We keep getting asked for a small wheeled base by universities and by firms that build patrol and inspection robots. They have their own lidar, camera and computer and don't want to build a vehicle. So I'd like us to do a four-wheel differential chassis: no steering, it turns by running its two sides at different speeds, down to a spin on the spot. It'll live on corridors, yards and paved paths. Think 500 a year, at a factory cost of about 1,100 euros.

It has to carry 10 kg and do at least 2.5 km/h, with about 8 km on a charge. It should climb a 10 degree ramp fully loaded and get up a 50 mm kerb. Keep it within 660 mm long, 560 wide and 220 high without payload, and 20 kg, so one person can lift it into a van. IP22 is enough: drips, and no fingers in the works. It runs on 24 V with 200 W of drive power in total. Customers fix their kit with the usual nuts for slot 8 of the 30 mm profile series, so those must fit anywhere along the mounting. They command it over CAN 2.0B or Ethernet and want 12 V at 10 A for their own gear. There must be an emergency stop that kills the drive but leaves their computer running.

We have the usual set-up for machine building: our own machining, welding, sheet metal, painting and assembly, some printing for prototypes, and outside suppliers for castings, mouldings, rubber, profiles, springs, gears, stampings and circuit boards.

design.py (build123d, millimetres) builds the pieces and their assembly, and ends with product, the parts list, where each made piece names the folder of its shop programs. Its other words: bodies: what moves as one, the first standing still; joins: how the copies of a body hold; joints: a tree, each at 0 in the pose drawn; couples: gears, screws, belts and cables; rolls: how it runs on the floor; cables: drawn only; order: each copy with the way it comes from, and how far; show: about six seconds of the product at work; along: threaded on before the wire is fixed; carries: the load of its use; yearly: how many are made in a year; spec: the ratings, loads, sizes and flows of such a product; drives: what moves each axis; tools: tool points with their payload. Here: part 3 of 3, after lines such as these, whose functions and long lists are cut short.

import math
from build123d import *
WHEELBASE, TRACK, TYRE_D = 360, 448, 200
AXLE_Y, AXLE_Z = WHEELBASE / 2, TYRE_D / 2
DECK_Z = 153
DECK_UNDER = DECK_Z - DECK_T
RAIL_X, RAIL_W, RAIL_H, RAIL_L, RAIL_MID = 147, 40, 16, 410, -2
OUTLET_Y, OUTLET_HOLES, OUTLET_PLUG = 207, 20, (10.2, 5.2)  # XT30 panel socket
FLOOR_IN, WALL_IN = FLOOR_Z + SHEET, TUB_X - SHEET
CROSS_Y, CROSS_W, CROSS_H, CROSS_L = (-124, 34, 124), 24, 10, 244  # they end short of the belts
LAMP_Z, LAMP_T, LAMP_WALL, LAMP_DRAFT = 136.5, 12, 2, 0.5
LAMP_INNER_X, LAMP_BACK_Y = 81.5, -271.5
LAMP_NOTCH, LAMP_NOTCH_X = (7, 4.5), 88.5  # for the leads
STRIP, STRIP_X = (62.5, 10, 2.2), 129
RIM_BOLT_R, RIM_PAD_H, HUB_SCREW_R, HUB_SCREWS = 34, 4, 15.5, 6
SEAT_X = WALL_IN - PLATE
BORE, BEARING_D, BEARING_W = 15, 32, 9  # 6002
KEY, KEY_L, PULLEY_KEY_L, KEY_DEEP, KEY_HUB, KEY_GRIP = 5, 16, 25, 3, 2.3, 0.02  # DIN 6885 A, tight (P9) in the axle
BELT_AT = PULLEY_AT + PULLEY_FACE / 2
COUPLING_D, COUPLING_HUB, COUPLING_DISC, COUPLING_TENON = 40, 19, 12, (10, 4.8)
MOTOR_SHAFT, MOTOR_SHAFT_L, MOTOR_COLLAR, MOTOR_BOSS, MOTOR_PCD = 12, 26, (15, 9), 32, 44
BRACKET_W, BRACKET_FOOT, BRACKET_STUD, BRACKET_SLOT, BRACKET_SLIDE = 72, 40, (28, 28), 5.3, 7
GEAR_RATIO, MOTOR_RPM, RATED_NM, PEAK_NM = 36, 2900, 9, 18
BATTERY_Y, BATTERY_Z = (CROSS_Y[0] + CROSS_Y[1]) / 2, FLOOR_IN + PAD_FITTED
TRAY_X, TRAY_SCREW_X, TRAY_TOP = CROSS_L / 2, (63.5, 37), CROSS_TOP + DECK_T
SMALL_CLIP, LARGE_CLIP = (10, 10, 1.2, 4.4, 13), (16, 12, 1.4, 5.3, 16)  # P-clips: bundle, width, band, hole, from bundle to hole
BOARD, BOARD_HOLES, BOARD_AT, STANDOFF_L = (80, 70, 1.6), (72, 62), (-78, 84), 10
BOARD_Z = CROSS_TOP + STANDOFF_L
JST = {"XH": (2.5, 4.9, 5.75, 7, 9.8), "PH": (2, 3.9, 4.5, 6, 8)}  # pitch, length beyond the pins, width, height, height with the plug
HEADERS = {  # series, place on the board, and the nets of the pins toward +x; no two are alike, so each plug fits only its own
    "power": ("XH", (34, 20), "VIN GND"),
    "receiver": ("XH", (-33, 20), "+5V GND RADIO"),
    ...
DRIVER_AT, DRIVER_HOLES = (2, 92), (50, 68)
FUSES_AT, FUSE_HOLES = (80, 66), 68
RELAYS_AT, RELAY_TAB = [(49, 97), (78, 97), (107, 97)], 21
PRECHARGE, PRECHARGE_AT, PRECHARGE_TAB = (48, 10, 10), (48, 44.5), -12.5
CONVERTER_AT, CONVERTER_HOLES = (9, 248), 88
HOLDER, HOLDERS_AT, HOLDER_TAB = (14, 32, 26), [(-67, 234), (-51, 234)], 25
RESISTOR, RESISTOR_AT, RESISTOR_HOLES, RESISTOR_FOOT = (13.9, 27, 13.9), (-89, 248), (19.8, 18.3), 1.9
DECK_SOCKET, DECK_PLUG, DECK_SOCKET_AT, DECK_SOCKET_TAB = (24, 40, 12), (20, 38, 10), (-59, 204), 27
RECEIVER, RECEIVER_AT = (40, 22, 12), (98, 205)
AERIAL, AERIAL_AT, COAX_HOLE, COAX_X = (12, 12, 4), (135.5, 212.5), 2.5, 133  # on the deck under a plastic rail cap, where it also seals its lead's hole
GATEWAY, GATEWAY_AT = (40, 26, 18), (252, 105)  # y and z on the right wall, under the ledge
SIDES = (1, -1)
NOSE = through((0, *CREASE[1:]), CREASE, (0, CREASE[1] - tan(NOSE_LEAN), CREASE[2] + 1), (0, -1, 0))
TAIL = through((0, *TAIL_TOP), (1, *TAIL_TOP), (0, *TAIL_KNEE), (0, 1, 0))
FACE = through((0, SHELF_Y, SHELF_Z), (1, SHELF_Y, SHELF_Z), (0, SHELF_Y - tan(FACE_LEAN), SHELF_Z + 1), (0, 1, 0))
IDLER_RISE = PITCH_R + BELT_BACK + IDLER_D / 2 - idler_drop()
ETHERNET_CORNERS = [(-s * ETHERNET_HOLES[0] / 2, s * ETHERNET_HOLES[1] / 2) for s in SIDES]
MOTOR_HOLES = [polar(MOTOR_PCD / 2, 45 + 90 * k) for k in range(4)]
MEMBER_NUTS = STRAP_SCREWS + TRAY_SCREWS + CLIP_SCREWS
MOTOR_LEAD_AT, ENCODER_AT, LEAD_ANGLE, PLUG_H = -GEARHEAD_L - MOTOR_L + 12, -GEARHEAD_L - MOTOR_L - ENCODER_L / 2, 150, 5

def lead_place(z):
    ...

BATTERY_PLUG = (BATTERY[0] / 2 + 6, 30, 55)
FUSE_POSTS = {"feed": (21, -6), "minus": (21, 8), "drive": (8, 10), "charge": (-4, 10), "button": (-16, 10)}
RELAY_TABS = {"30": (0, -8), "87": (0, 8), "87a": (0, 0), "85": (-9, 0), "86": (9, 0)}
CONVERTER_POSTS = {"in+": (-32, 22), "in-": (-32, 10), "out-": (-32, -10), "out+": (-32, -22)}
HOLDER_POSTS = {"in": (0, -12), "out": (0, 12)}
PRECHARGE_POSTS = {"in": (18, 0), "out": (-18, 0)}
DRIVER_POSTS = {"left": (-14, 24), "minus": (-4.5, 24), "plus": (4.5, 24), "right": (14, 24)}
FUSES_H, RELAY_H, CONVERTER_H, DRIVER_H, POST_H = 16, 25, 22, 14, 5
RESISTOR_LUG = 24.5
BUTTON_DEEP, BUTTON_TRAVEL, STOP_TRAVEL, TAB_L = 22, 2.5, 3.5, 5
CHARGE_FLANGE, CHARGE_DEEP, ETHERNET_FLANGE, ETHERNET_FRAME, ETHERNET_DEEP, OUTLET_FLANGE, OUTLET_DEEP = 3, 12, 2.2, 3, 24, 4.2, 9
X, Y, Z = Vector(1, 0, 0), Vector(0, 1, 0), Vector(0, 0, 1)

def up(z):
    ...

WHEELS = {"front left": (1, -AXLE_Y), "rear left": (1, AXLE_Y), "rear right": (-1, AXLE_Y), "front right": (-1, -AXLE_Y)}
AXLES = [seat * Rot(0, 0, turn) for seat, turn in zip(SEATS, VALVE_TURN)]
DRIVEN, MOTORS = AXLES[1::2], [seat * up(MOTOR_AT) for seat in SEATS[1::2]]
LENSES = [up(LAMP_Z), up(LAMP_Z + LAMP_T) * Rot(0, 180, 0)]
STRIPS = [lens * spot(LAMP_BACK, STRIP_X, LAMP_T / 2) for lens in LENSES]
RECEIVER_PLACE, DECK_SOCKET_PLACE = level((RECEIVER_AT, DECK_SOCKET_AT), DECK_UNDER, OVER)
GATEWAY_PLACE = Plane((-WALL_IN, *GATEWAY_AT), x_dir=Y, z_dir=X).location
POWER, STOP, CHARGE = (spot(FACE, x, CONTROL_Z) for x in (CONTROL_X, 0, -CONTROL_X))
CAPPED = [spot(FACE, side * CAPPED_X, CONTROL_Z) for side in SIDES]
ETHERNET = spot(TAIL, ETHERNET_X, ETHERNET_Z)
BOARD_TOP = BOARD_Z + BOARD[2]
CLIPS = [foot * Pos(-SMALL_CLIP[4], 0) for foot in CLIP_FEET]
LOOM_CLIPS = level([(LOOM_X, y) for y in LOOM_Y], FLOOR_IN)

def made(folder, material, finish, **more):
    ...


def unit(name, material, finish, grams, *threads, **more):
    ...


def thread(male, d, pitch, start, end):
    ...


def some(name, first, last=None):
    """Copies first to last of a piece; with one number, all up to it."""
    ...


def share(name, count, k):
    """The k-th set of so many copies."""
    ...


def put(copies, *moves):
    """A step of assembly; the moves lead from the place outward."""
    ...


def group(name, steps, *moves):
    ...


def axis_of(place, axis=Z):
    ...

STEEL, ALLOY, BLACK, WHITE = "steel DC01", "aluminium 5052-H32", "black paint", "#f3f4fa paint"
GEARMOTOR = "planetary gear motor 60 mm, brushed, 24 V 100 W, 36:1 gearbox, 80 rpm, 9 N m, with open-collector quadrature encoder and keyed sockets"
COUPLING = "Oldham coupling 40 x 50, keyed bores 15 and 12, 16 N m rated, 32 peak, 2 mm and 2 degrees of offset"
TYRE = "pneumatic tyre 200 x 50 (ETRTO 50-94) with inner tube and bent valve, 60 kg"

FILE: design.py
DRIVER = "two-channel DC motor driver module 24 V, 2 x 15 A, current limit, anti-phase PWM and enable inputs, bus voltage output"
POWER_SWITCH = "anti-vandal latching button 19 mm, short body, 5 A, with green ring light 24 V"
STOP_SWITCH = "emergency stop button 16 mm, 26 mm head, twist release, 2 NC, 3 A"
M12_SOCKET = "circular connector M12 A, 4 pins, panel socket with screw cap, 4 A"
RJ45 = "RJ45 feed-through panel socket, D-size flange"

pieces = {
    "Tub": made("tub", STEEL, BLACK),
    "Front grille": made("front_grille", STEEL, BLACK),
    "Tail plate": made("tail_plate", STEEL, BLACK),
    "Cross member": made("cross_member", STEEL, BLACK),
    "Doubler": made("doubler", STEEL, BLACK),
    "Idler plate": made("idler_plate", STEEL, BLACK),
    "Battery stop": made("battery_stop", STEEL, BLACK),
    "Side grille": made("side_grille", STEEL, BLACK),
    "Motor bracket": made("motor_bracket", STEEL, "zinc steel"),
    "Motor pad": made("motor_pad", STEEL, BLACK),
    "Battery strap": made("battery_strap", STEEL, "zinc steel"),
    "Nose": made("nose", ALLOY, "#c4c6d2 paint"),
    "Rear panel": made("rear_panel", ALLOY, WHITE),
    "Deck": made("deck", ALLOY, WHITE),
    "Tray": made("tray", ALLOY, "aluminium"),
    "Belt guide": made("belt_guide", ALLOY, "aluminium"),
    "Deck gasket": made("deck_gasket", "foam", "black foam"),
    "Battery pad": made("battery_pad", "foam", "black foam"),
    "Rail": made("rail", "aluminium 6063-T6", "aluminium"),
    "Rail cap": made("rail_cap", "ASA", "#303034 plastic"),
    "Lamp lens": made("lamp_lens", "acrylic", "#fcfcff plastic"),
    "Rim half": made("rim_half", "aluminium A380", "polished aluminium"),
    "Wheel hub": made("wheel_hub", "aluminium 6061-T6", "aluminium"),
    "Short axle": made("short_axle", "steel C45", "blackened steel"),
    "Long axle": made("long_axle", "steel C45", "blackened steel"),
    "Bearing housing": made("bearing_housing", "aluminium 6061-T6", "black anodised aluminium"),
    "Idler post": made("idler_post", "free-cutting steel 11SMnPb30", "zinc steel"),
    "Idler roller": made("idler_roller", "aluminium 6061-T6", "aluminium"),
    "Control board": made("control_board", "FR4", "green plastic"),
    "Tyre": unit(TYRE, "rubber", "black rubber", 370),
    "Inner tube": unit(TYRE, "butyl rubber", "black rubber", 90, flexible=True),
    "Gearhead": unit(GEARMOTOR, "steel", "steel", 680, *[thread(False, 5, 0.8, (x, y, 0), (x, y, -10)) for x, y in MOTOR_HOLES]),
    "Motor": unit(GEARMOTOR, "steel", "black steel", 950),
    "Encoder": unit(GEARMOTOR, "PA6", "black plastic", 30),
    "Motor shaft": unit(GEARMOTOR, "steel C45", "steel", 35),
    "Axle coupling hub": unit(COUPLING, "aluminium 6061", "aluminium", 60, thread(False, 5, 0.8, (BORE / 2 + KEY_HUB, 0, -COUPLING_HUB / 2), (COUPLING_D / 2, 0, -COUPLING_HUB / 2))),
    "Motor coupling hub": unit(COUPLING, "aluminium 6061", "aluminium", 65, thread(False, 5, 0.8, (MOTOR_SHAFT / 2 + 1.8, 0, -COUPLING_HUB / 2), (COUPLING_D / 2, 0, -COUPLING_HUB / 2))),
    "Coupling disc": unit(COUPLING, "acetal (POM)", "black plastic", 16),
    "Pulley": unit("timing pulley HTD 5M, 36 teeth, 25 mm belt, one flange, no hub, bore 15, keyway", "aluminium 6061", "aluminium", 168),
    "Belt": unit("high-torque timing belt round-tooth 5 mm, 25 wide, glass cord, 700 N working pull, endless, 905 long, 181 teeth", "rubber", "black rubber", 88, flexible=True),
    "Bearing inner ring": {"bought": "BEARING 6002"},
    "Bearing outer ring": {"bought": "BEARING 6002"},
    "Idler inner ring": {"bought": "BEARING 6001"},
    "Idler outer ring": {"bought": "BEARING 6001"},
    "Bore circlip": unit("bore circlip DIN 472 32 x 1.2, groove 33.7 x 1.3", "spring steel", "blackened spring steel", 2.3, flexible=True),
    "Roller circlip": unit("bore circlip DIN 472 28 x 1.2, groove 29.4 x 1.3", "spring steel", "blackened spring steel", 1.8, flexible=True),
    "Shaft circlip": unit("shaft circlip DIN 471 12 x 1, groove 11.5 x 1.1", "spring steel", "blackened spring steel", 0.5, flexible=True),
    "Axle circlip": unit("shaft circlip DIN 471 15 x 1, groove 14.3 x 1.1", "spring steel", "blackened spring steel", 0.7, flexible=True),
    "Key": unit("parallel key DIN6885 A 5 x 5 x 16, steel C45", "steel C45", "bright steel", 2.9),
    "Pulley key": unit("parallel key DIN6885 A 5 x 5 x 25, steel C45", "steel C45", "bright steel", 4.7),
    "Pulley spacer": unit("spacer ring 15 x 20 x 6, steel", "steel", "steel", 6.4),
    "Shim": unit("shim ring DIN 988 15 x 21 x 1", "steel", "steel", 1.3),
    "Battery": unit("LiFePO4 battery pack 24 V 10 Ah, 8 cells, with 30 A protection board and thermistor", "PVC", "#2a5fb4 plastic", 2500),
    "Driver heat sink": unit(DRIVER, "aluminium 6063", "aluminium", 60),
    "Motor driver": unit(DRIVER, "FR4", "#176b45 plastic", 45),
    "Fuse block": unit("blade fuse block 32 V with minus bus and fuses of 30, 10 and 2 A", "PA6", "black plastic", 60),
    "Relay": unit("automotive change-over relay 24 V 40/30 A with coil resistor and mounting tab", "PA6", "black plastic", 35),
    "Fuse holder": unit("blade fuse holder 32 V with cover, mounting tab and a 3 A fuse", "PA6", "black plastic", 14),
    "Outlet fuse holder": unit("blade fuse holder 32 V with cover, mounting tab and a 15 A fuse", "PA6", "black plastic", 14),
    "Brake resistor": unit("aluminium-housed wirewound resistor 1 ohm 25 W", "aluminium 6063", "#c9a53c anodised aluminium", 13),
    "Precharge resistor": unit("cement wirewound resistor 47 ohm 10 W with mounting tab and push-on terminals", "ceramic", "white plastic", 14),
    "Cable clip": unit("nylon P-clip 10 mm, 10 wide, M4, black", "PA6", "black plastic", 0.85, flexible=True),
    "Loom clip": unit("nylon P-clip 16 mm, 12 wide, M5, black", "PA6", "black plastic", 1.7, flexible=True),
    "Deck socket": unit("keyed wire-to-wire connector, 18 ways, 4.2 pitch, 13 A, with mounting tab and latching plug", "PA6", "white plastic", 18),
    "Deck spacer": unit("spacer washer 4.3 x 8 x 2, stainless", "stainless steel 304", "stainless steel", 0.6),
    "Rail spacer": unit("spacer washer 4.3 x 14 x 2, stainless", "stainless steel 304", "stainless steel", 2.2),
    "Tail seal": unit("self-adhesive EPDM sponge tape 10 x 3, closed cell, off the roll", "foam", "black foam", 1.6, flexible=True),
    "Converter": unit("DC-DC converter module 24 V to 12 V 10 A, current limit 12 A, common minus, potted, short-circuit proof", "aluminium A380", "aluminium", 220),
    "Receiver": unit("2.4 GHz radio receiver module 5 V 0.2 W", "ABS", "black plastic", 12),
    "Aerial": unit("2.4 GHz ceramic patch antenna 12 x 12 x 4, self-adhesive, with coaxial lead", "ceramic", "grey plastic", 3),
    "Ethernet module": unit("serial to Ethernet module 5 V 0.7 W", "ABS", "grey plastic", 20),
    **{f"{name.capitalize()} header": unit(f"keyed pin header JST {series}, {len(nets.split())} ways, with its plug", "PA6", "white plastic", 0.8) for name, (series, _, nets) in HEADERS.items()},
    "LED strip": unit("LED strip 24 V 1 W, 62.5 x 10, sealed, self-adhesive", "silicone", "white plastic", 2),
    "Power switch": unit(POWER_SWITCH, "stainless steel 304", "stainless steel", 18, thread(True, 19, 1, 0, -12)),

    "Power ring light": unit(POWER_SWITCH, "PC", "#30e040 plastic", 0.2),
    "Power button": unit(POWER_SWITCH, "stainless steel 304", "stainless steel", 3),
    "Power switch nut": unit(POWER_SWITCH, "nickel brass", "nickel", 4, thread(False, 19, 1, 0, 3)),
    "Stop switch": unit(STOP_SWITCH, "stainless steel 304", "stainless steel", 14, thread(True, 16, 1, 0, -9)),
    "Stop button": unit(STOP_SWITCH, "PA6", "red plastic", 6),
    "Stop switch nut": unit(STOP_SWITCH, "nickel brass", "nickel", 3, thread(False, 16, 1, 0, 3)),
    "Capped socket": unit(M12_SOCKET, "PA6", "black plastic", 6, thread(True, 12, 1, 0, -12), thread(True, 12, 1, 3, 11)),
    "Socket cap": unit(M12_SOCKET, "PA6", "black plastic", 2, thread(False, 12, 1, 3.5, 11)),
    "Socket nut": unit(M12_SOCKET, "nickel brass", "nickel", 2, thread(False, 12, 1, 0, 3)),
    "Charge socket": unit("flanged panel socket 20 mm, 3 pins, 20 A, for the charger", "PA6", "black plastic", 16),
    "Ethernet socket": unit(RJ45, "zinc", "nickel", 22),
    "Ethernet insert": unit(RJ45, "PA6", "black plastic", 7),
    "Ethernet frame": unit("fixing frame for D-size sockets, with two M3 threads", "zinc", "nickel", 8, *[thread(False, 3, 0.5, (x, y, 0), (x, y, ETHERNET_FRAME)) for x, y in ETHERNET_CORNERS]),
    "Payload outlet": unit("XT30 panel socket with brass inserts, 15 A", "PA6", "black plastic", 7, *[thread(False, 3, 0.5, (s * OUTLET_HOLES / 2, 0, 0), (s * OUTLET_HOLES / 2, 0, OUTLET_FLANGE)) for s in SIDES]),
    "End screw": unit("flanged button head screw ISO 7380-2 M6 x 16, 10.9, black zinc flake, with locking patch", "steel", "black steel", 5, thread(True, 6, 1, 0, -16)),
    "Nose stud": unit("weld stud M4 x 8, ISO 13918 PT, aluminium AlMg3", ALLOY, "aluminium", 0.3, thread(True, 4, 0.7, 1.5, 8)),
    "Deck stud": unit("weld stud M4 x 10, without flange, aluminium AlMg3", ALLOY, "aluminium", 0.3, thread(True, 4, 0.7, 1, 10)),
    "Flange nut": unit("serrated flange nut M4, class 8, zinc plated", "steel, class 8", "zinc steel", 1.5, thread(False, 4, 0.7, 0, 4.6)),
    "Floor nut": unit("serrated flange nut M5, class 8, zinc plated", "steel, class 8", "zinc steel", 2, thread(False, 5, 0.8, 0, 5)),
    "End washer": unit("heavy washer 6.4 x 18 x 3, hardened, zinc plated", "steel C45", "zinc steel", 5.2),
    "Idler washer": unit("large or penny washer ISO7093 M6, 18 x 1.6, zinc steel", "mild steel", "zinc steel", 2.8),
    **{name: {"bought": "CLINCH M4"} for name in ("Ledge nut", "Side nut", "Member nut", "Panel nut")},
    **{name: {"bought": size} for name, size in {
        "Rim nut": "ISO7040 M5", "Rail nut": "ISO10511 M4", "Nut M3": "ISO10511 M3", "Set screw": "ISO4026 M5x6", "Jack screw": "ISO4026 M5x16", "Jack nut": "STANDOFF M5x16",
        "Floor stud": "STUD M5x12", "Motor stud": "STUD M5x15", "Tray stud": "STUD M4x12", "Clip stud": "STUD M4x12", "Rail stud": "STUD M4x15",
        "Standoff": "STANDOFF M3x10", "Lamp nut": "CLINCH M3", "Resistor nut": "CLINCH M3", "Cap screw": "TAPPING 2.9x9.5"}.items()},
    # Set screws, and all screws in tapped holes of the wheels and drive, go in with medium thread locker, which is no piece here
    **{name: {"bought": size, "finish": "stainless steel"} for name, size in {
        "Hub screw": "ISO7380 M3x10", "Rim bolt": "ISO7380 M5x16", "Housing screw": "ISO4762 M6x14", "Idler screw": "ISO7380 M6x16", "Motor screw": "ISO7380 M5x12",
        "Deck screw": "ISO7380 M4x8", "Panel screw": "ISO7380 M4x6", "Side screw": "ISO7380 M4x6", "Member screw": "ISO7380 M4x6",
        "Clip screw": "ISO7380 M4x8", "Board screw": "ISO7380 M3x6", "Outlet screw": "ISO7380 M3x5", "Resistor screw": "ISO7380 M3x5", "Lamp screw": "ISO7380 M3x16"}.items()},
    "Socket screw": {"bought": "ISO7380 M3x10", "finish": "black stainless steel"},
}

LIFT = Z * 130
bodies, joints, joins, axle_units, mounted_wheels = {"frame": ["Tub-1"]}, [], [], [], []
for k, (name, (side, y)) in enumerate(WHEELS.items(), 1):
    out, keyed, pair = X * side, axis_of(AXLES[k - 1], X), (k + 1) // 2
    shaft = f"{'Short' if k % 2 else 'Long'} axle-{pair}"
    keys = [f"Key-{k}", f"Pulley key-{k}"] + [f"Key-{4 + pair}"] * (1 - k % 2)
    inner, outer, halves = share("Bearing inner ring", 2, k), share("Bearing outer ring", 2, k), share("Rim half", 2, k)
    bodies[name] = [shaft, *keys, *inner, *halves, *share("Rim bolt", 4, k), *share("Rim nut", 4, k), *share("Hub screw", HUB_SCREWS, k),
                    *[f"{piece}-{k}" for piece in ("Tyre", "Inner tube", "Wheel hub", "End washer", "End screw", "Shim", "Pulley spacer", "Pulley", "Belt guide", "Axle circlip")]]
    joints.append({"name": name, "type": "hinge", "on": "frame", "moves": name, "at": [side * TRACK / 2, y, AXLE_Z], "axis": [1, 0, 0]})
    joins += [[copy, shaft, "press"] for copy in inner + keys] + [[f"Bore circlip-{k}", f"Bearing housing-{k}", "snap"], [f"Axle circlip-{k}", shaft, "snap"]]
    joins += [[f"Tyre-{k}", half, "press"] for half in halves]  # it is the tube's air that presses the beads on the rim
    axle_units += group(f"{name} axle", [
        put(f"Bearing housing-{k}"),
        *group(f"{name} shaft", [put(shaft), put([inner[0], outer[0]], out * -80), put([inner[1], outer[1]], out * 60)], out * -100),
        put(f"Bore circlip-{k}", out * -70), put(f"Pulley spacer-{k}", out * -70), put(keys[1], keyed * 40)], out * -112, LIFT) + [put(share("Housing screw", 4, k), out * 80)]
    mounted_wheels += [put(f"Shim-{k}", out * 50), put(keys[0], keyed * 20), *group(f"{name} wheel", [
        put([f"Tyre-{k}", f"Inner tube-{k}"]), put(halves[0], out * 45), put(f"Wheel hub-{k}", out * -60), put(halves[1], out * -45),
        put(share("Rim bolt", 4, k), out * 50), put(share("Rim nut", 4, k), out * -35), put(share("Hub screw", HUB_SCREWS, k), out * 30)], out * 70),
        put(f"End washer-{k}", out * 20), put(f"End screw-{k}", out * 35)]

drives, couples, drive_trains = [], [], []
for k, (side, hand, driven, trailing) in enumerate(((1, "left", "rear left", "front left"), (-1, "right", "front right", "rear right")), 1):
    out, keyed = X * side, axis_of(DRIVEN[k - 1], X)
    pulleys, idler = share("Pulley", 2, k), f"{hand} idler"
    bodies[driven] += [f"{piece}-{k}" for piece in ("Axle coupling hub", "Motor coupling hub", "Coupling disc", "Motor shaft")] + [f"Set screw-{k}", f"Set screw-{2 + k}"]
    bodies[idler] = [f"Idler roller-{k}", f"Idler outer ring-{k}", f"Roller circlip-{k}"]
    joints.append({"name": idler, "type": "hinge", "on": "frame", "moves": idler, "at": [side * (SEAT_X + BELT_AT), 0, AXLE_Z + IDLER_RISE], "axis": [1, 0, 0]})
    joins += [[f"Idler outer ring-{k}", f"Idler roller-{k}", "press"], [f"Roller circlip-{k}", f"Idler roller-{k}", "snap"], [f"Shaft circlip-{k}", f"Idler post-{k}", "snap"]]
    # A loaded spin on a grippy floor asks 11 N m, for which the controller allows the current 10 s
    drives.append({"joint": driven, "by": [f"Motor-{k}", f"Motor shaft-{k}"], "rated": RATED_NM, "peak": PEAK_NM, "speed": round(6 * MOTOR_RPM / GEAR_RATIO), "brake": False})
    # The belt isn't crossed: the idler runs on its back, and so turns the other way
    couples += [{"follows": trailing, "drive": driven, "between": pulleys, "belt": f"Belt-{k}"},
                {"follows": idler, "drive": driven, "between": [f"Idler roller-{k}", pulleys[1]], "belt": f"Belt-{k}", "crossed": True}]
    drive_trains += [
        *[put(pulley, out * -52, LIFT) for pulley in pulleys], {"put": [f"Belt-{k}"], "in_place": "wound"},  # the slack belt slides on from the pulleys' open sides
        put(share("Belt guide", 2, k), out * -25, LIFT), put(share("Axle circlip", 2, k), out * -25, LIFT),
        *group(idler, [
            put(f"Idler roller-{k}"), put([f"Idler inner ring-{k}", f"Idler outer ring-{k}"], out * -20), put(f"Roller circlip-{k}", out * -15),
            put(f"Idler post-{k}", out * 25), put(f"Shaft circlip-{k}", out * -15)], out * -45, LIFT),
        put(f"Idler washer-{k}", out * 50), put(f"Idler screw-{k}", out * 60), put(f"Jack screw-{k}", Z * 35),
        put(f"Key-{4 + k}", keyed * 20), put(f"Axle coupling hub-{k}", out * -25, LIFT), put(f"Set screw-{k}", keyed * 14)]
drive_trains += [put([*some("Loom clip", 2), "Cable clip-7"], LIFT), put([*some("Floor nut", 9, 10), "Flange nut-11"], LIFT)]
for k, (side, hand) in enumerate(((1, "left"), (-1, "right")), 1):
    out = X * side
    drive_trains += [*group(f"{hand} motor", [
        put([f"{piece}-{k}" for piece in ("Gearhead", "Motor", "Encoder", "Motor shaft")]), put(f"Motor bracket-{k}", out * 40), put(share("Motor screw", 4, k), out * 60),
        put(f"Motor coupling hub-{k}", out * 45), put(f"Set screw-{2 + k}", axis_of(DRIVEN[k - 1], X) * 40), put(f"Coupling disc-{k}", out * 30)], out * -BRACKET_SLIDE, LIFT),
        put(share("Floor nut", 2, k), LIFT)]

# Both buttons latch inside their units, and the stop is freed by a twist; only their strokes are joints
for name, copy, place, travel in (("stop", "Stop button-1", STOP, STOP_TRAVEL), ("power", "Power button-1", POWER, BUTTON_TRAVEL)):
    bodies[name] = [copy]
    joints.append({"name": name, "type": "slide", "on": "frame", "moves": name, "at": list(place.position), "axis": list(-FACE.z_dir), "range": [0, travel]})

# The tub's seams are stitched by MIG, the rear panel is welded by TIG, the grille's laps and the motor pads are spot welded, and the weld studs are set by capacitor discharge
joins += [[copy, "Tub-1", "weld"] for copy in ("Front grille-1", "Tail plate-1", *some("Cross member", 3), *some("Doubler", 4), *some("Idler plate", 2), *some("Battery stop", 2), *some("Motor pad", 2))]
joins += [[copy, "Nose-1", "weld"] for copy in some("Nose stud", 4)] + [[copy, "Deck-1", "weld"] for copy in ("Rear panel-1", *some("Deck stud", 2))]
joins += [[copy, "Tub-1", "press"] for copy in ("Clip stud-1", *some("Ledge nut", 4), *some("Jack nut", 2), *some("Side nut", 8), *some("Floor stud", 6), *some("Motor stud", 4), *some("Resistor nut", 2))]
member_nuts = {f"Cross member-{k}": [f"Member nut-{n}" for n, (_, y) in enumerate(MEMBER_NUTS, 1) if y == at] for k, at in enumerate(CROSS_Y, 1)}
joins += [[nut, member, "press"] for member, nuts in member_nuts.items() for nut in nuts]
joins += [[copy, f"Rail-{k}", "press"] for k in (1, 2) for copy in share("Rail stud", 4, k)]
joins += [[copy, "Front grille-1", "press"] for copy in some("Lamp nut", 4)] + [["Panel nut-1", "Nose-1", "press"], ["Panel nut-2", "Rear panel-1", "press"]]
joins += [[copy, "Tray-1", "press"] for copy in some("Standoff", 8) + some("Tray stud", 6)]
board_headers = [f"{name.capitalize()} header-1" for name in HEADERS]
joins += [[copy, "Control board-1", "solder"] for copy in board_headers]
joins += [[copy, "Tub-1", "glue"] for copy in ("Battery pad-1", "Ethernet module-1", *some("Deck gasket", 2))]  # adhesive backs
joins += [[copy, "Deck-1", "glue"] for copy in ("Receiver-1", "Aerial-1")] + [["Tail seal-1", "Rear panel-1", "glue"]]
joins += [[f"LED strip-{k}", f"Lamp lens-{k}", "glue"] for k in (1, 2)]
joins += [["Power ring light-1", "Power switch-1", "press"], ["Ethernet insert-1", "Ethernet socket-1", "press"]]  # as they are sold

FRONT, REAR, PANEL = NOSE.z_dir, TAIL.z_dir, FACE.z_dir
order = [
    put("Tub-1"), put(some("Ledge nut", 4), Z * -8), put(some("Jack nut", 2), Z * 25), put(["Clip stud-1", *some("Floor stud", 6), *some("Resistor nut", 2)], Z * -20),
    put(some("Side nut", 5, 8), Z * 8), put(some("Side nut", 1, 2), X * -45, LIFT), put(some("Side nut", 3, 4), X * 45, LIFT),
    put(some("Doubler", 1, 2), X * -45, LIFT), put(some("Doubler", 3, 4), X * 45, LIFT), put("Idler plate-1", X * -1, Y * 25, X * -45, LIFT), put("Idler plate-2", X * 1, Y * 25, X * 45, LIFT),
    *[step for member, nuts in member_nuts.items() for step in group(member.lower(), [put(member), put(nuts, Z * -15)], LIFT)],
    put(some("Battery stop", 2) + some("Motor pad", 2), LIFT), put(some("Motor stud", 4), Z * -20),
    *group("grille", [put("Front grille-1"), put(some("Lamp nut", 4), Z * -6, Y * 70)], Y * -90), put("Tail plate-1", REAR * 40),
    put(["Ethernet socket-1", "Ethernet insert-1"], REAR * 40), put("Ethernet frame-1", REAR * -30, LIFT), put(some("Socket screw", 5, 6), REAR * 25),
    put(["Converter-1", "Fuse holder-1", "Outlet fuse holder-1", "Brake resistor-1"], LIFT), put(some("Floor nut", 5, 8) + some("Resistor screw", 2), LIFT), put("Ethernet module-1", X * 40, LIFT),
    *[step for k in (1, 2) for step in group(f"lamp {k}", [put(f"Lamp lens-{k}"), put(f"LED strip-{k}", Y * -0.5, Z * 20)], Y * -50)], put(some("Lamp screw", 4), Z * 30),
    *group("nose", [put("Nose-1"), put("Panel nut-1", Z * -6, Y * 25), put(some("Nose stud", 4), FRONT * -35)], FRONT * 45), put(some("Flange nut", 4), FRONT * -50, LIFT),
    *axle_units, *mounted_wheels,  # all that follows goes in and comes out with the wheels on
    *drive_trains,
    *group("tray", [
        put("Tray-1"), put(some("Standoff", 8) + some("Tray stud", 6), Z * -20),
        *group("board", [put("Control board-1"), put(board_headers, Z * 15)], Z * 30), put(["Driver heat sink-1", "Motor driver-1"], Z * 40), put(some("Board screw", 8), Z * 40),
        put(["Fuse block-1", *some("Relay", 3), "Precharge resistor-1"], Z * 45), put(some("Flange nut", 5, 10), Z * 45)], LIFT),
    put("Battery pad-1", LIFT), put("Battery-1", LIFT), put("Battery strap-1", LIFT), put(some("Member screw", 8), LIFT),
    put(some("Cable clip", 6), LIFT), put(some("Clip screw", 6), LIFT),
    put("Side grille-1", X * 80), put("Side grille-2", X * -80), put(some("Side screw", 1, 2), X * 50), put(some("Side screw", 3, 4), X * -50), put(some("Side screw", 5, 8), Z * -20),
    put(some("Deck gasket", 2), Z * 20), put(some("Deck spacer", 4), Z * 20),
    # The deck is built and wired on the bench. Five screws and one plug free it, and rails and payload stay on it
    *group("deck", [
        put("Deck-1"), *group("rear panel", [put("Rear panel-1"), put("Panel nut-2", Z * -6, Y * -30)], Z * -110), put("Panel screw-2", Z * 35), put(some("Deck stud", 2), Z * -110),
        *[step for k in (1, 2) for step in group(f"rail {k}", [put(f"Rail-{k}"), put(share("Rail stud", 4, k), Z * 35)], Z * 35)],
        put(some("Rail spacer", 8), Z * -110), put(some("Rail nut", 8), Z * -110),
        put(["Aerial-1", "Payload outlet-1"], Z * 30), put(some("Rail cap", 4), Z * 30), put(some("Cap screw", 4) + some("Outlet screw", 2), Z * -110),
        put(["Power switch-1", "Power ring light-1", "Power button-1"], PANEL * 70), put(["Stop switch-1", "Stop button-1"], PANEL * 70), put(["Charge socket-1", *some("Capped socket", 2)], PANEL * 70),
        put(["Power switch nut-1", "Stop switch nut-1", *some("Socket nut", 2)], PANEL * -45), put(some("Socket cap", 2), PANEL * 60),
        put(some("Socket screw", 4), PANEL * 70), put(some("Nut M3", 4), PANEL * -45),
        put(["Receiver-1", "Deck socket-1", "Cable clip-8", "Tail seal-1"], Z * -110), put(some("Flange nut", 12, 13), Z * -110)], LIFT),
    put([*some("Deck screw", 4), "Panel screw-1"], Z * 35),
]


def lead(d, colour, start, *rest):
    """A cable from one terminal (point, way out) to another, through points between, which may have their way too."""
    *between, end = rest
    stations = [start, *[p if isinstance(p, tuple) and len(p) == 2 else (p, None) for p in between], (end[0], -Vector(end[1]))]
    points = [Vector(p) for p, _ in stations]
    ways = [(p - points[k - 1]).normalized() + (points[k + 1] - p).normalized() if way is None else Vector(way) for k, (p, (_, way)) in enumerate(zip(points, stations))]
    return {"d": d, "finish": f"{colour} rubber", "through": [["frame", [round(v, 2) for v in p], [round(v, 3) for v in w.normalized()]] for p, w in zip(points, ways)]}


def tops(at, posts, z):
    return {name: ((at[0] + x, at[1] + y, z), Z) for name, (x, y) in posts.items()}


def end(place, x=0, y=0, z=0, way=Z):
    return (place * Pos(x, y, z)).position, axis_of(place, way)


def pin(header, net=None):
    """Where a net leaves a header's plug; without a net, the plug's middle."""
    series, (x, y), nets = HEADERS[header]
    pins, (pitch, *_, height) = nets.split(), JST[series]
    return end(Pos(*BOARD_AT, BOARD_TOP), x + (pitch * (pins.index(net) - (len(pins) - 1) / 2) if net else 0), y, height)


def held(place, way, clip=SMALL_CLIP):
    """Where and how a loom runs through a clip."""
    return (place * up(clip[0] / 2 + clip[2])).position, way


def along(loom, left, above):
    """A lead's course in a loom, so far to the left of the loom's middle and above it."""
    side, course = Z.cross(loom[0][1]), []
    for point, way in loom:
        ahead = Vector(way).normalized()
        side = (side - ahead * side.dot(ahead)).normalized()
        course.append((Vector(point) + side * left + ahead.cross(side) * above, ahead))
    return course


fuses, converter = tops(FUSES_AT, FUSE_POSTS, TRAY_TOP + FUSES_H + POST_H), tops(CONVERTER_AT, CONVERTER_POSTS, FLOOR_IN + CONVERTER_H + POST_H)
motor_relay, bypass_relay, main_relay = (tops(at, RELAY_TABS, TRAY_TOP + RELAY_H + POST_H) for at in RELAYS_AT)
driver, precharge = tops(DRIVER_AT, DRIVER_POSTS, BOARD_Z + DRIVER_H + POST_H), tops(PRECHARGE_AT, PRECHARGE_POSTS, TRAY_TOP + PRECHARGE[2] + POST_H)
socket_fuse, outlet_fuse = (tops(at, HOLDER_POSTS, FLOOR_IN + HOLDER[2] + POST_H) for at in HOLDERS_AT)
pack = [end(Pos(0, BATTERY_Y, BATTERY_Z + s * 3.6), *BATTERY_PLUG, way=Y) for s in (-1, 1)]
power_tabs, stop_tabs = ([end(place, s * 4, 4.4, 1 - BUTTON_DEEP - TAB_L, Y) for s in SIDES] for place in (POWER, STOP))
ring_tabs, enable_tabs = ([end(place, s * 4, -3, -BUTTON_DEEP - TAB_L, -Z) for s in SIDES] for place in (POWER, STOP))
resistor = [end(Pos(*RESISTOR_AT, FLOOR_IN), 0, s * (RESISTOR_LUG - 1), RESISTOR[2] / 2 + 1.5) for s in SIDES]
outlet = [(Vector(s * 2.5, OUTLET_Y, DECK_Z - OUTLET_DEEP), -Z) for s in SIDES]
motor_plugs, encoder_plugs = ([end(place * lead_place(z), z=PLUG_H) for place in MOTORS] for z in (MOTOR_LEAD_AT, ENCODER_AT))
LAMP_PAIR = (("red", "+24V", 1), ("black", "LAMPS", -1))


def deck_plug(y, z):
    return end(DECK_SOCKET_PLACE, -DECK_SOCKET[0] / 2 - DECK_PLUG[0], -y, DECK_SOCKET[2] / 2 - z, -X)


def deck_socket(y, z):
    return end(DECK_SOCKET_PLACE, DECK_SOCKET[0] / 2, -y, DECK_SOCKET[2] / 2 - z, X)


def strip_pad(k, pole, z=0):
    """The way in through a lens's notch, and a pad at the inner end of its strip."""
    outside = Pos(LAMP_NOTCH_X - 1 - pole, LAMP_BACK_Y + 1, LAMP_NOTCH[1] / 2 + z)
    inside = outside * Pos(3, -LAMP_WALL - 3.5 - pole / 2, 1 + pole)
    return (LENSES[k] * outside).position, (LENSES[k] * inside).position, end(STRIPS[k], -STRIP[0] / 2, 3 * pole, STRIP[2] / 2, -X)


# The looms: forward on both sides of the battery, across behind the tray, back along the floor past the left motor's end,
# up to the deck in a loop that lets it lift until a hand reaches the plug, and along under the deck
LEFT_LOOM = [held(CLIPS[2], -Y), held(CLIPS[0], -Y)]
RIGHT_LOOM = [held(CLIPS[3], -Y), held(CLIPS[1], -Y), (held(CLIPS[6], -Y)[0] + Y * 60, -Y), held(CLIPS[6], -Y)]
CROSS_LOOM = [held(place, -X) for place in CLIPS[4:6]]
FLOOR_LOOM = [held(place, Y, LARGE_CLIP) for place in LOOM_CLIPS]
SLACK_LOOM = [((-118, 252, 72), Y), ((-121, 276, 97), Z), ((-122, 254, 122), -Y), ((-120, 226, 134), (0.2, -1, 0.5))]
DECK_LOOM = [held(CLIPS[7], X)]

# Rails and what they feed:
#   24 V, 30 A fuse, 2.5 mm2: battery - main relay - converter, and bypass relay - motor relay - driver (limited to 2 x 11 A) - each motor by 2 x 1.5 mm2
#     the motor relay closes first, on 0.6 A through the precharge resistor; the bypass relay shorts that once the driver reports 95 % of the battery's volts
#     when the motor relay drops, its rest contact lays the driver's bridges on the brake resistor; there is no holding brake and no fan
#     a bus that stays up then, or rises at once at the start, tells the board of a welded contact, and it refuses to drive
#   24 V, 10 A fuse: charge socket (5 A) - battery
#   24 V, 2 A fuse: power button - main relay's coil, ring light and control board, which switches both LED strips
#     the stop's first contact feeds the coils of bypass and motor relay, and its second carries the driver's enable; it cuts the drives, not the logic
#   12 V, 15 A fuse, 1.5 mm2, limited to 12 A by the converter, for the user alone: converter - payload outlet, and through a 3 A fuse the right capped socket
#   5 V, 0.4 A: board's regulator - both encoders (timer inputs), receiver, Ethernet module; the left capped socket is CAN
# Grey, purple and blue cables hold all cores of their plugs, and are drawn to one terminal
cables = [
    # on the tray
    lead(4, "red", pack[0], (99, 31, 119), fuses["feed"]),
    lead(4, "black", pack[1], (98, 42, 120), fuses["minus"]),
    lead(3.5, "red", fuses["drive"], (97, 82, 116), main_relay["30"]),
    lead(3.5, "red", main_relay["87"], (93, 97, 121), bypass_relay["30"]),
    lead(3.5, "red", bypass_relay["87"], (64, 105, 119), motor_relay["87"]),
    lead(2.5, "red", bypass_relay["30"], (73, 73, 118), precharge["in"]),
    lead(2.5, "orange", precharge["out"], (39, 69, 110), (47, 93, 117), motor_relay["87"]),
    lead(3.5, "red", motor_relay["30"], (30, 101, 123), driver["plus"]),
    lead(3.5, "black", driver["minus"], (35, 92, 124), (88, 78, 121), fuses["minus"]),
    lead(1.6, "red", fuses["button"], (37, 83, 110), (-22, 98, 114), pin("power", "VIN")),
    lead(1.6, "black", fuses["minus"], (67, 78, 116), (23, 89, 118), (-26, 103, 112), pin("power", "GND")),
    lead(1.6, "white", pin("relay", "SWITCHED"), (-29, 80, 110), (41, 84, 121), (98, 91, 119), main_relay["86"]),
    lead(1.6, "black", pin("relay", "GND"), (-26, 84, 113), (42, 90, 120), (83, 95, 116), main_relay["85"]),
    lead(1.6, "yellow", pin("relay", "STOP_LOOP"), (-26, 90, 113), (40, 96, 123), motor_relay["86"]),
    lead(1.6, "yellow", motor_relay["86"], (73, 98, 114), bypass_relay["86"]),
    lead(1.6, "brown", pin("relay", "MOTOR_COIL"), (-25, 87, 113), (33, 96, 114), motor_relay["85"]),
    lead(1.6, "brown", pin("relay", "BYPASS_COIL"), (-29, 86, 113), (57, 94, 116), bypass_relay["85"]),
    lead(3, "grey", pin("driver"), (-25, 60, 113), ((DRIVER_AT[0], DRIVER_AT[1] - 29, BOARD_Z + DRIVER_H), Z)),
    # to the motors and lamps
    lead(5.5, "grey", driver["left"], (-20, 121, 121), (-61, 127, 132), motor_plugs[0]),
    lead(3, "grey", pin("left encoder"), (-93, 129, 116), encoder_plugs[0]),
    lead(5.5, "grey", driver["right"], (25, 110, 121), (85, 86, 126), (105, 69, 109), *along(LEFT_LOOM, 1.8, 0), (118, -143, 92), (115, -134, 130), (91, -131, 136), motor_plugs[1]),
    lead(3, "grey", pin("right encoder"), (-42, 55, 111), (68, 64, 119), (99, 64, 116), (106, 59, 108), *along(LEFT_LOOM, -2.8, 0), (109, -133, 84), (100, -133, 117), encoder_plugs[1]),
    *[lead(1.6, colour, pin("lamps", net), (-110 - s, 53, 102), *along(RIGHT_LOOM, -s, 0), (-108 - s, -250, 88), (-92 - s, -252, 136), *strip_pad(1, s, -1)) for colour, net, s in LAMP_PAIR],
    *[lead(1.6, colour, *strip_pad(1, s, 1)[::-1], *along([((x, -262, 139), X) for x in (-66, 66)], -s, 0), *strip_pad(0, s)) for colour, _, s in LAMP_PAIR],
    # to the bay behind the left motor
    lead(3.5, "red", main_relay["87"], (102, 120, 121), (87, 138, 104), *along(CROSS_LOOM, 0, 2.9), *along(FLOOR_LOOM, -2, 5.3), (-93, 245, 90), (-55, 260, 104), (-31, 268, 103), converter["in+"]),
    lead(3.5, "black", fuses["minus"], (108, 94, 118), (96, 120, 109), (82, 139, 91), *along(CROSS_LOOM, -2.9, 0), *along(FLOOR_LOOM, -5.3, 2), (-94, 237, 92), (-56, 254, 101), (-33, 256, 104), converter["in-"]),
    lead(2.5, "orange", motor_relay["87a"], (60, 111, 122), (72, 128, 107), (76, 136, 88), *along(CROSS_LOOM, -1.5, -3.2), *along(FLOOR_LOOM, -5.3, -2.5), (-97, 226, 79), resistor[1]),
    lead(2.5, "black", resistor[0], (-81, 270, 87), (-32, 262, 101), converter["in-"]),
    lead(2.5, "red", converter["out+"], (-38, 224, 106), outlet_fuse["in"]),
    lead(2.5, "red", outlet_fuse["out"], (-59, 234, 106), socket_fuse["in"]),
    lead(3, "grey", pin("gateway"), (-108, 128, 107), (-116, 148, 73), *along(FLOOR_LOOM, 5.6, -1.5), (-124, 227, 74), (-142, 241, 100), end(GATEWAY_PLACE, -8, 0, GATEWAY[2])),
    lead(4, "blue", end(GATEWAY_PLACE, 8, -GATEWAY[1] / 2, GATEWAY[2] / 2, -Y), *[((x, 279, 66), X) for x in (-130, 76)], (132, 256, 69), (100, 227, 81), end(ETHERNET, z=-ETHERNET_DEEP, way=-Z)),
    # to the deck's plug
    lead(4.5, "grey", fuses["charge"], (84, 96, 123), (85, 119, 117), (82, 131, 91), *along(CROSS_LOOM, 2.2, -1), *along(FLOOR_LOOM + SLACK_LOOM, 0, 0), deck_plug(0, 0)),
    lead(4, "grey", pin("panel"), (-71, 120, 112), (-103, 135, 88), *along(FLOOR_LOOM + SLACK_LOOM, 2.5, 4.8), deck_plug(-4, -3)),
    lead(3.5, "purple", pin("can"), (-83, 119, 107), (-108, 130, 93), *along(FLOOR_LOOM + SLACK_LOOM, 0, -5.5), deck_plug(-4, 3)),
    lead(3, "grey", pin("receiver"), (-114, 118, 108), (-118, 147, 77), *along(FLOOR_LOOM + SLACK_LOOM, 5.6, 1.8), deck_plug(-9, 0)),
    lead(2.5, "red", outlet_fuse["out"], (-75, 259, 110), (-100, 268, 115), *along(SLACK_LOOM[2:], 4, -1.5), deck_plug(7, -2)),
    lead(2.5, "black", converter["out-"], (-46, 248, 106), (-71, 259, 112), (-101, 268, 119), *along(SLACK_LOOM[2:], 4, 1.5), deck_plug(7, 2)),
    lead(1.6, "red", socket_fuse["out"], (-71, 248, 101), (-105, 263, 118), *along(SLACK_LOOM[2:], 6.2, 0), deck_plug(12, 0)),
    # under the deck
    lead(4.5, "grey", deck_socket(0, 0), (-28, 208, 131), (-37, 217, 109), (-63, 229, 114), end(CHARGE, z=-CHARGE_DEEP, way=-Z)),
    lead(2.5, "red", deck_socket(7, -2), (-30, 210, 138), (-6, 207, 133), outlet[0]),
    lead(2.5, "black", deck_socket(7, 2), (-25, 212, 138), (-8, 209, 135), outlet[1]),
    lead(1.6, "red", deck_socket(12, 0), (-38, 219, 138), (-35, 230, 131), end(CAPPED[1], -2, z=-12, way=-Z)),
    lead(1.6, "black", deck_socket(7, 2), (-38, 219, 143), (-39, 234, 131), end(CAPPED[1], 2, z=-12, way=-Z)),
    lead(1.6, "red", deck_socket(15, 3), *along(DECK_LOOM, 3, 1), (54, 224, 139), power_tabs[0]),
    lead(1.6, "white", deck_socket(12, 3), *along(DECK_LOOM, 1.5, 2.8), (61, 224, 140), power_tabs[1]),
    lead(1.6, "white", stop_tabs[1], (10, 224, 137), *along(DECK_LOOM, 2.6, -1.6), (60, 223, 137), power_tabs[1]),
    lead(1.6, "white", power_tabs[1], (74, 215, 128), (74, 216, 116), ring_tabs[1]),
    lead(1.6, "black", deck_socket(12, -3), *along(DECK_LOOM, 0, -3.2), (33, 217, 139), (55, 220, 121), ring_tabs[0]),
    lead(1.6, "yellow", deck_socket(18, 3), (-10, 225, 135), stop_tabs[0]),
    lead(1.6, "green", deck_socket(15, -3), (-27, 219, 135), (0, 225, 119), enable_tabs[1]),
    lead(1.6, "green", deck_socket(18, -3), (-32, 221, 136), (-8, 224, 120), enable_tabs[0]),
    lead(3.5, "purple", deck_socket(-4, 3), (-32, 204, 148), (-6, 215, 146), *along(DECK_LOOM, 0, 0), (44, 215, 134), (47, 224, 126), end(CAPPED[0], z=-12, way=-Z)),
    *[lead(1.3, colour, deck_socket(-9, 2 * s), (-26, 201, 146 + 1.4 * s), (-9, 210, 147.5 + 1.4 * s), *along(DECK_LOOM, -3.4, 1.4 * s), end(RECEIVER_PLACE, -RECEIVER[0] / 2, 0, RECEIVER[2] / 2 - 2 * s, -X))
      for colour, s in (("red", 1), ("black", 0), ("white", -1))],
    lead(1.4, "grey", end(RECEIVER_PLACE, RECEIVER[0] / 2, RECEIVER_AT[1] - AERIAL_AT[1], RECEIVER[2] - 2, X), (Vector(COAX_X, AERIAL_AT[1], DECK_UNDER - 1), Z), (Vector(COAX_X, AERIAL_AT[1], DECK_Z), -Z)),
]

product = {
    "name": "Four-wheel differential robot chassis",
    "yearly": 500,
    "pieces": pieces,
    "bodies": bodies,
    "joins": joins,
    "joints": joints,
    "drives": drives,
    "couples": couples,
    "rolls": {"along": [0, -1, 0], "wheels": [[name, f"Tyre-{k}"] for k, name in enumerate(WHEELS, 1)]},
    "cables": cables,
    "order": order,
    "tools": [{"on": "Deck-1", "at": [0, 0, DECK_Z + RAIL_H], "payload_kg": 10}],
    "carries": [{"on": some("Rail", 2), "newtons": 100}],
    "show": [{"move": {"power": BUTTON_TRAVEL}, "seconds": 0.4}, {"light": True, "seconds": 0.3}, {"move": {"roll": 800}, "seconds": 2},
             {"move": {"roll": -300}, "seconds": 2.2}, {"move": {"roll": 0}, "seconds": 0.9}, {"move": {"stop": STOP_TRAVEL}, "seconds": 0.4}],
    "spec": {"size": [500, 600, 200], "grams": 20000, "volts": 24, "watts": 200, "ip": 22,
             "loads": [*[{"joint": drive["joint"], "newton_metres": PEAK_NM} for drive in drives],
                       *[{"on": copy, "newtons": 230, "way": [0, 0, 1]} for copy in some("Idler roller", 2)]]},  # the belt's push at the peak torque
}
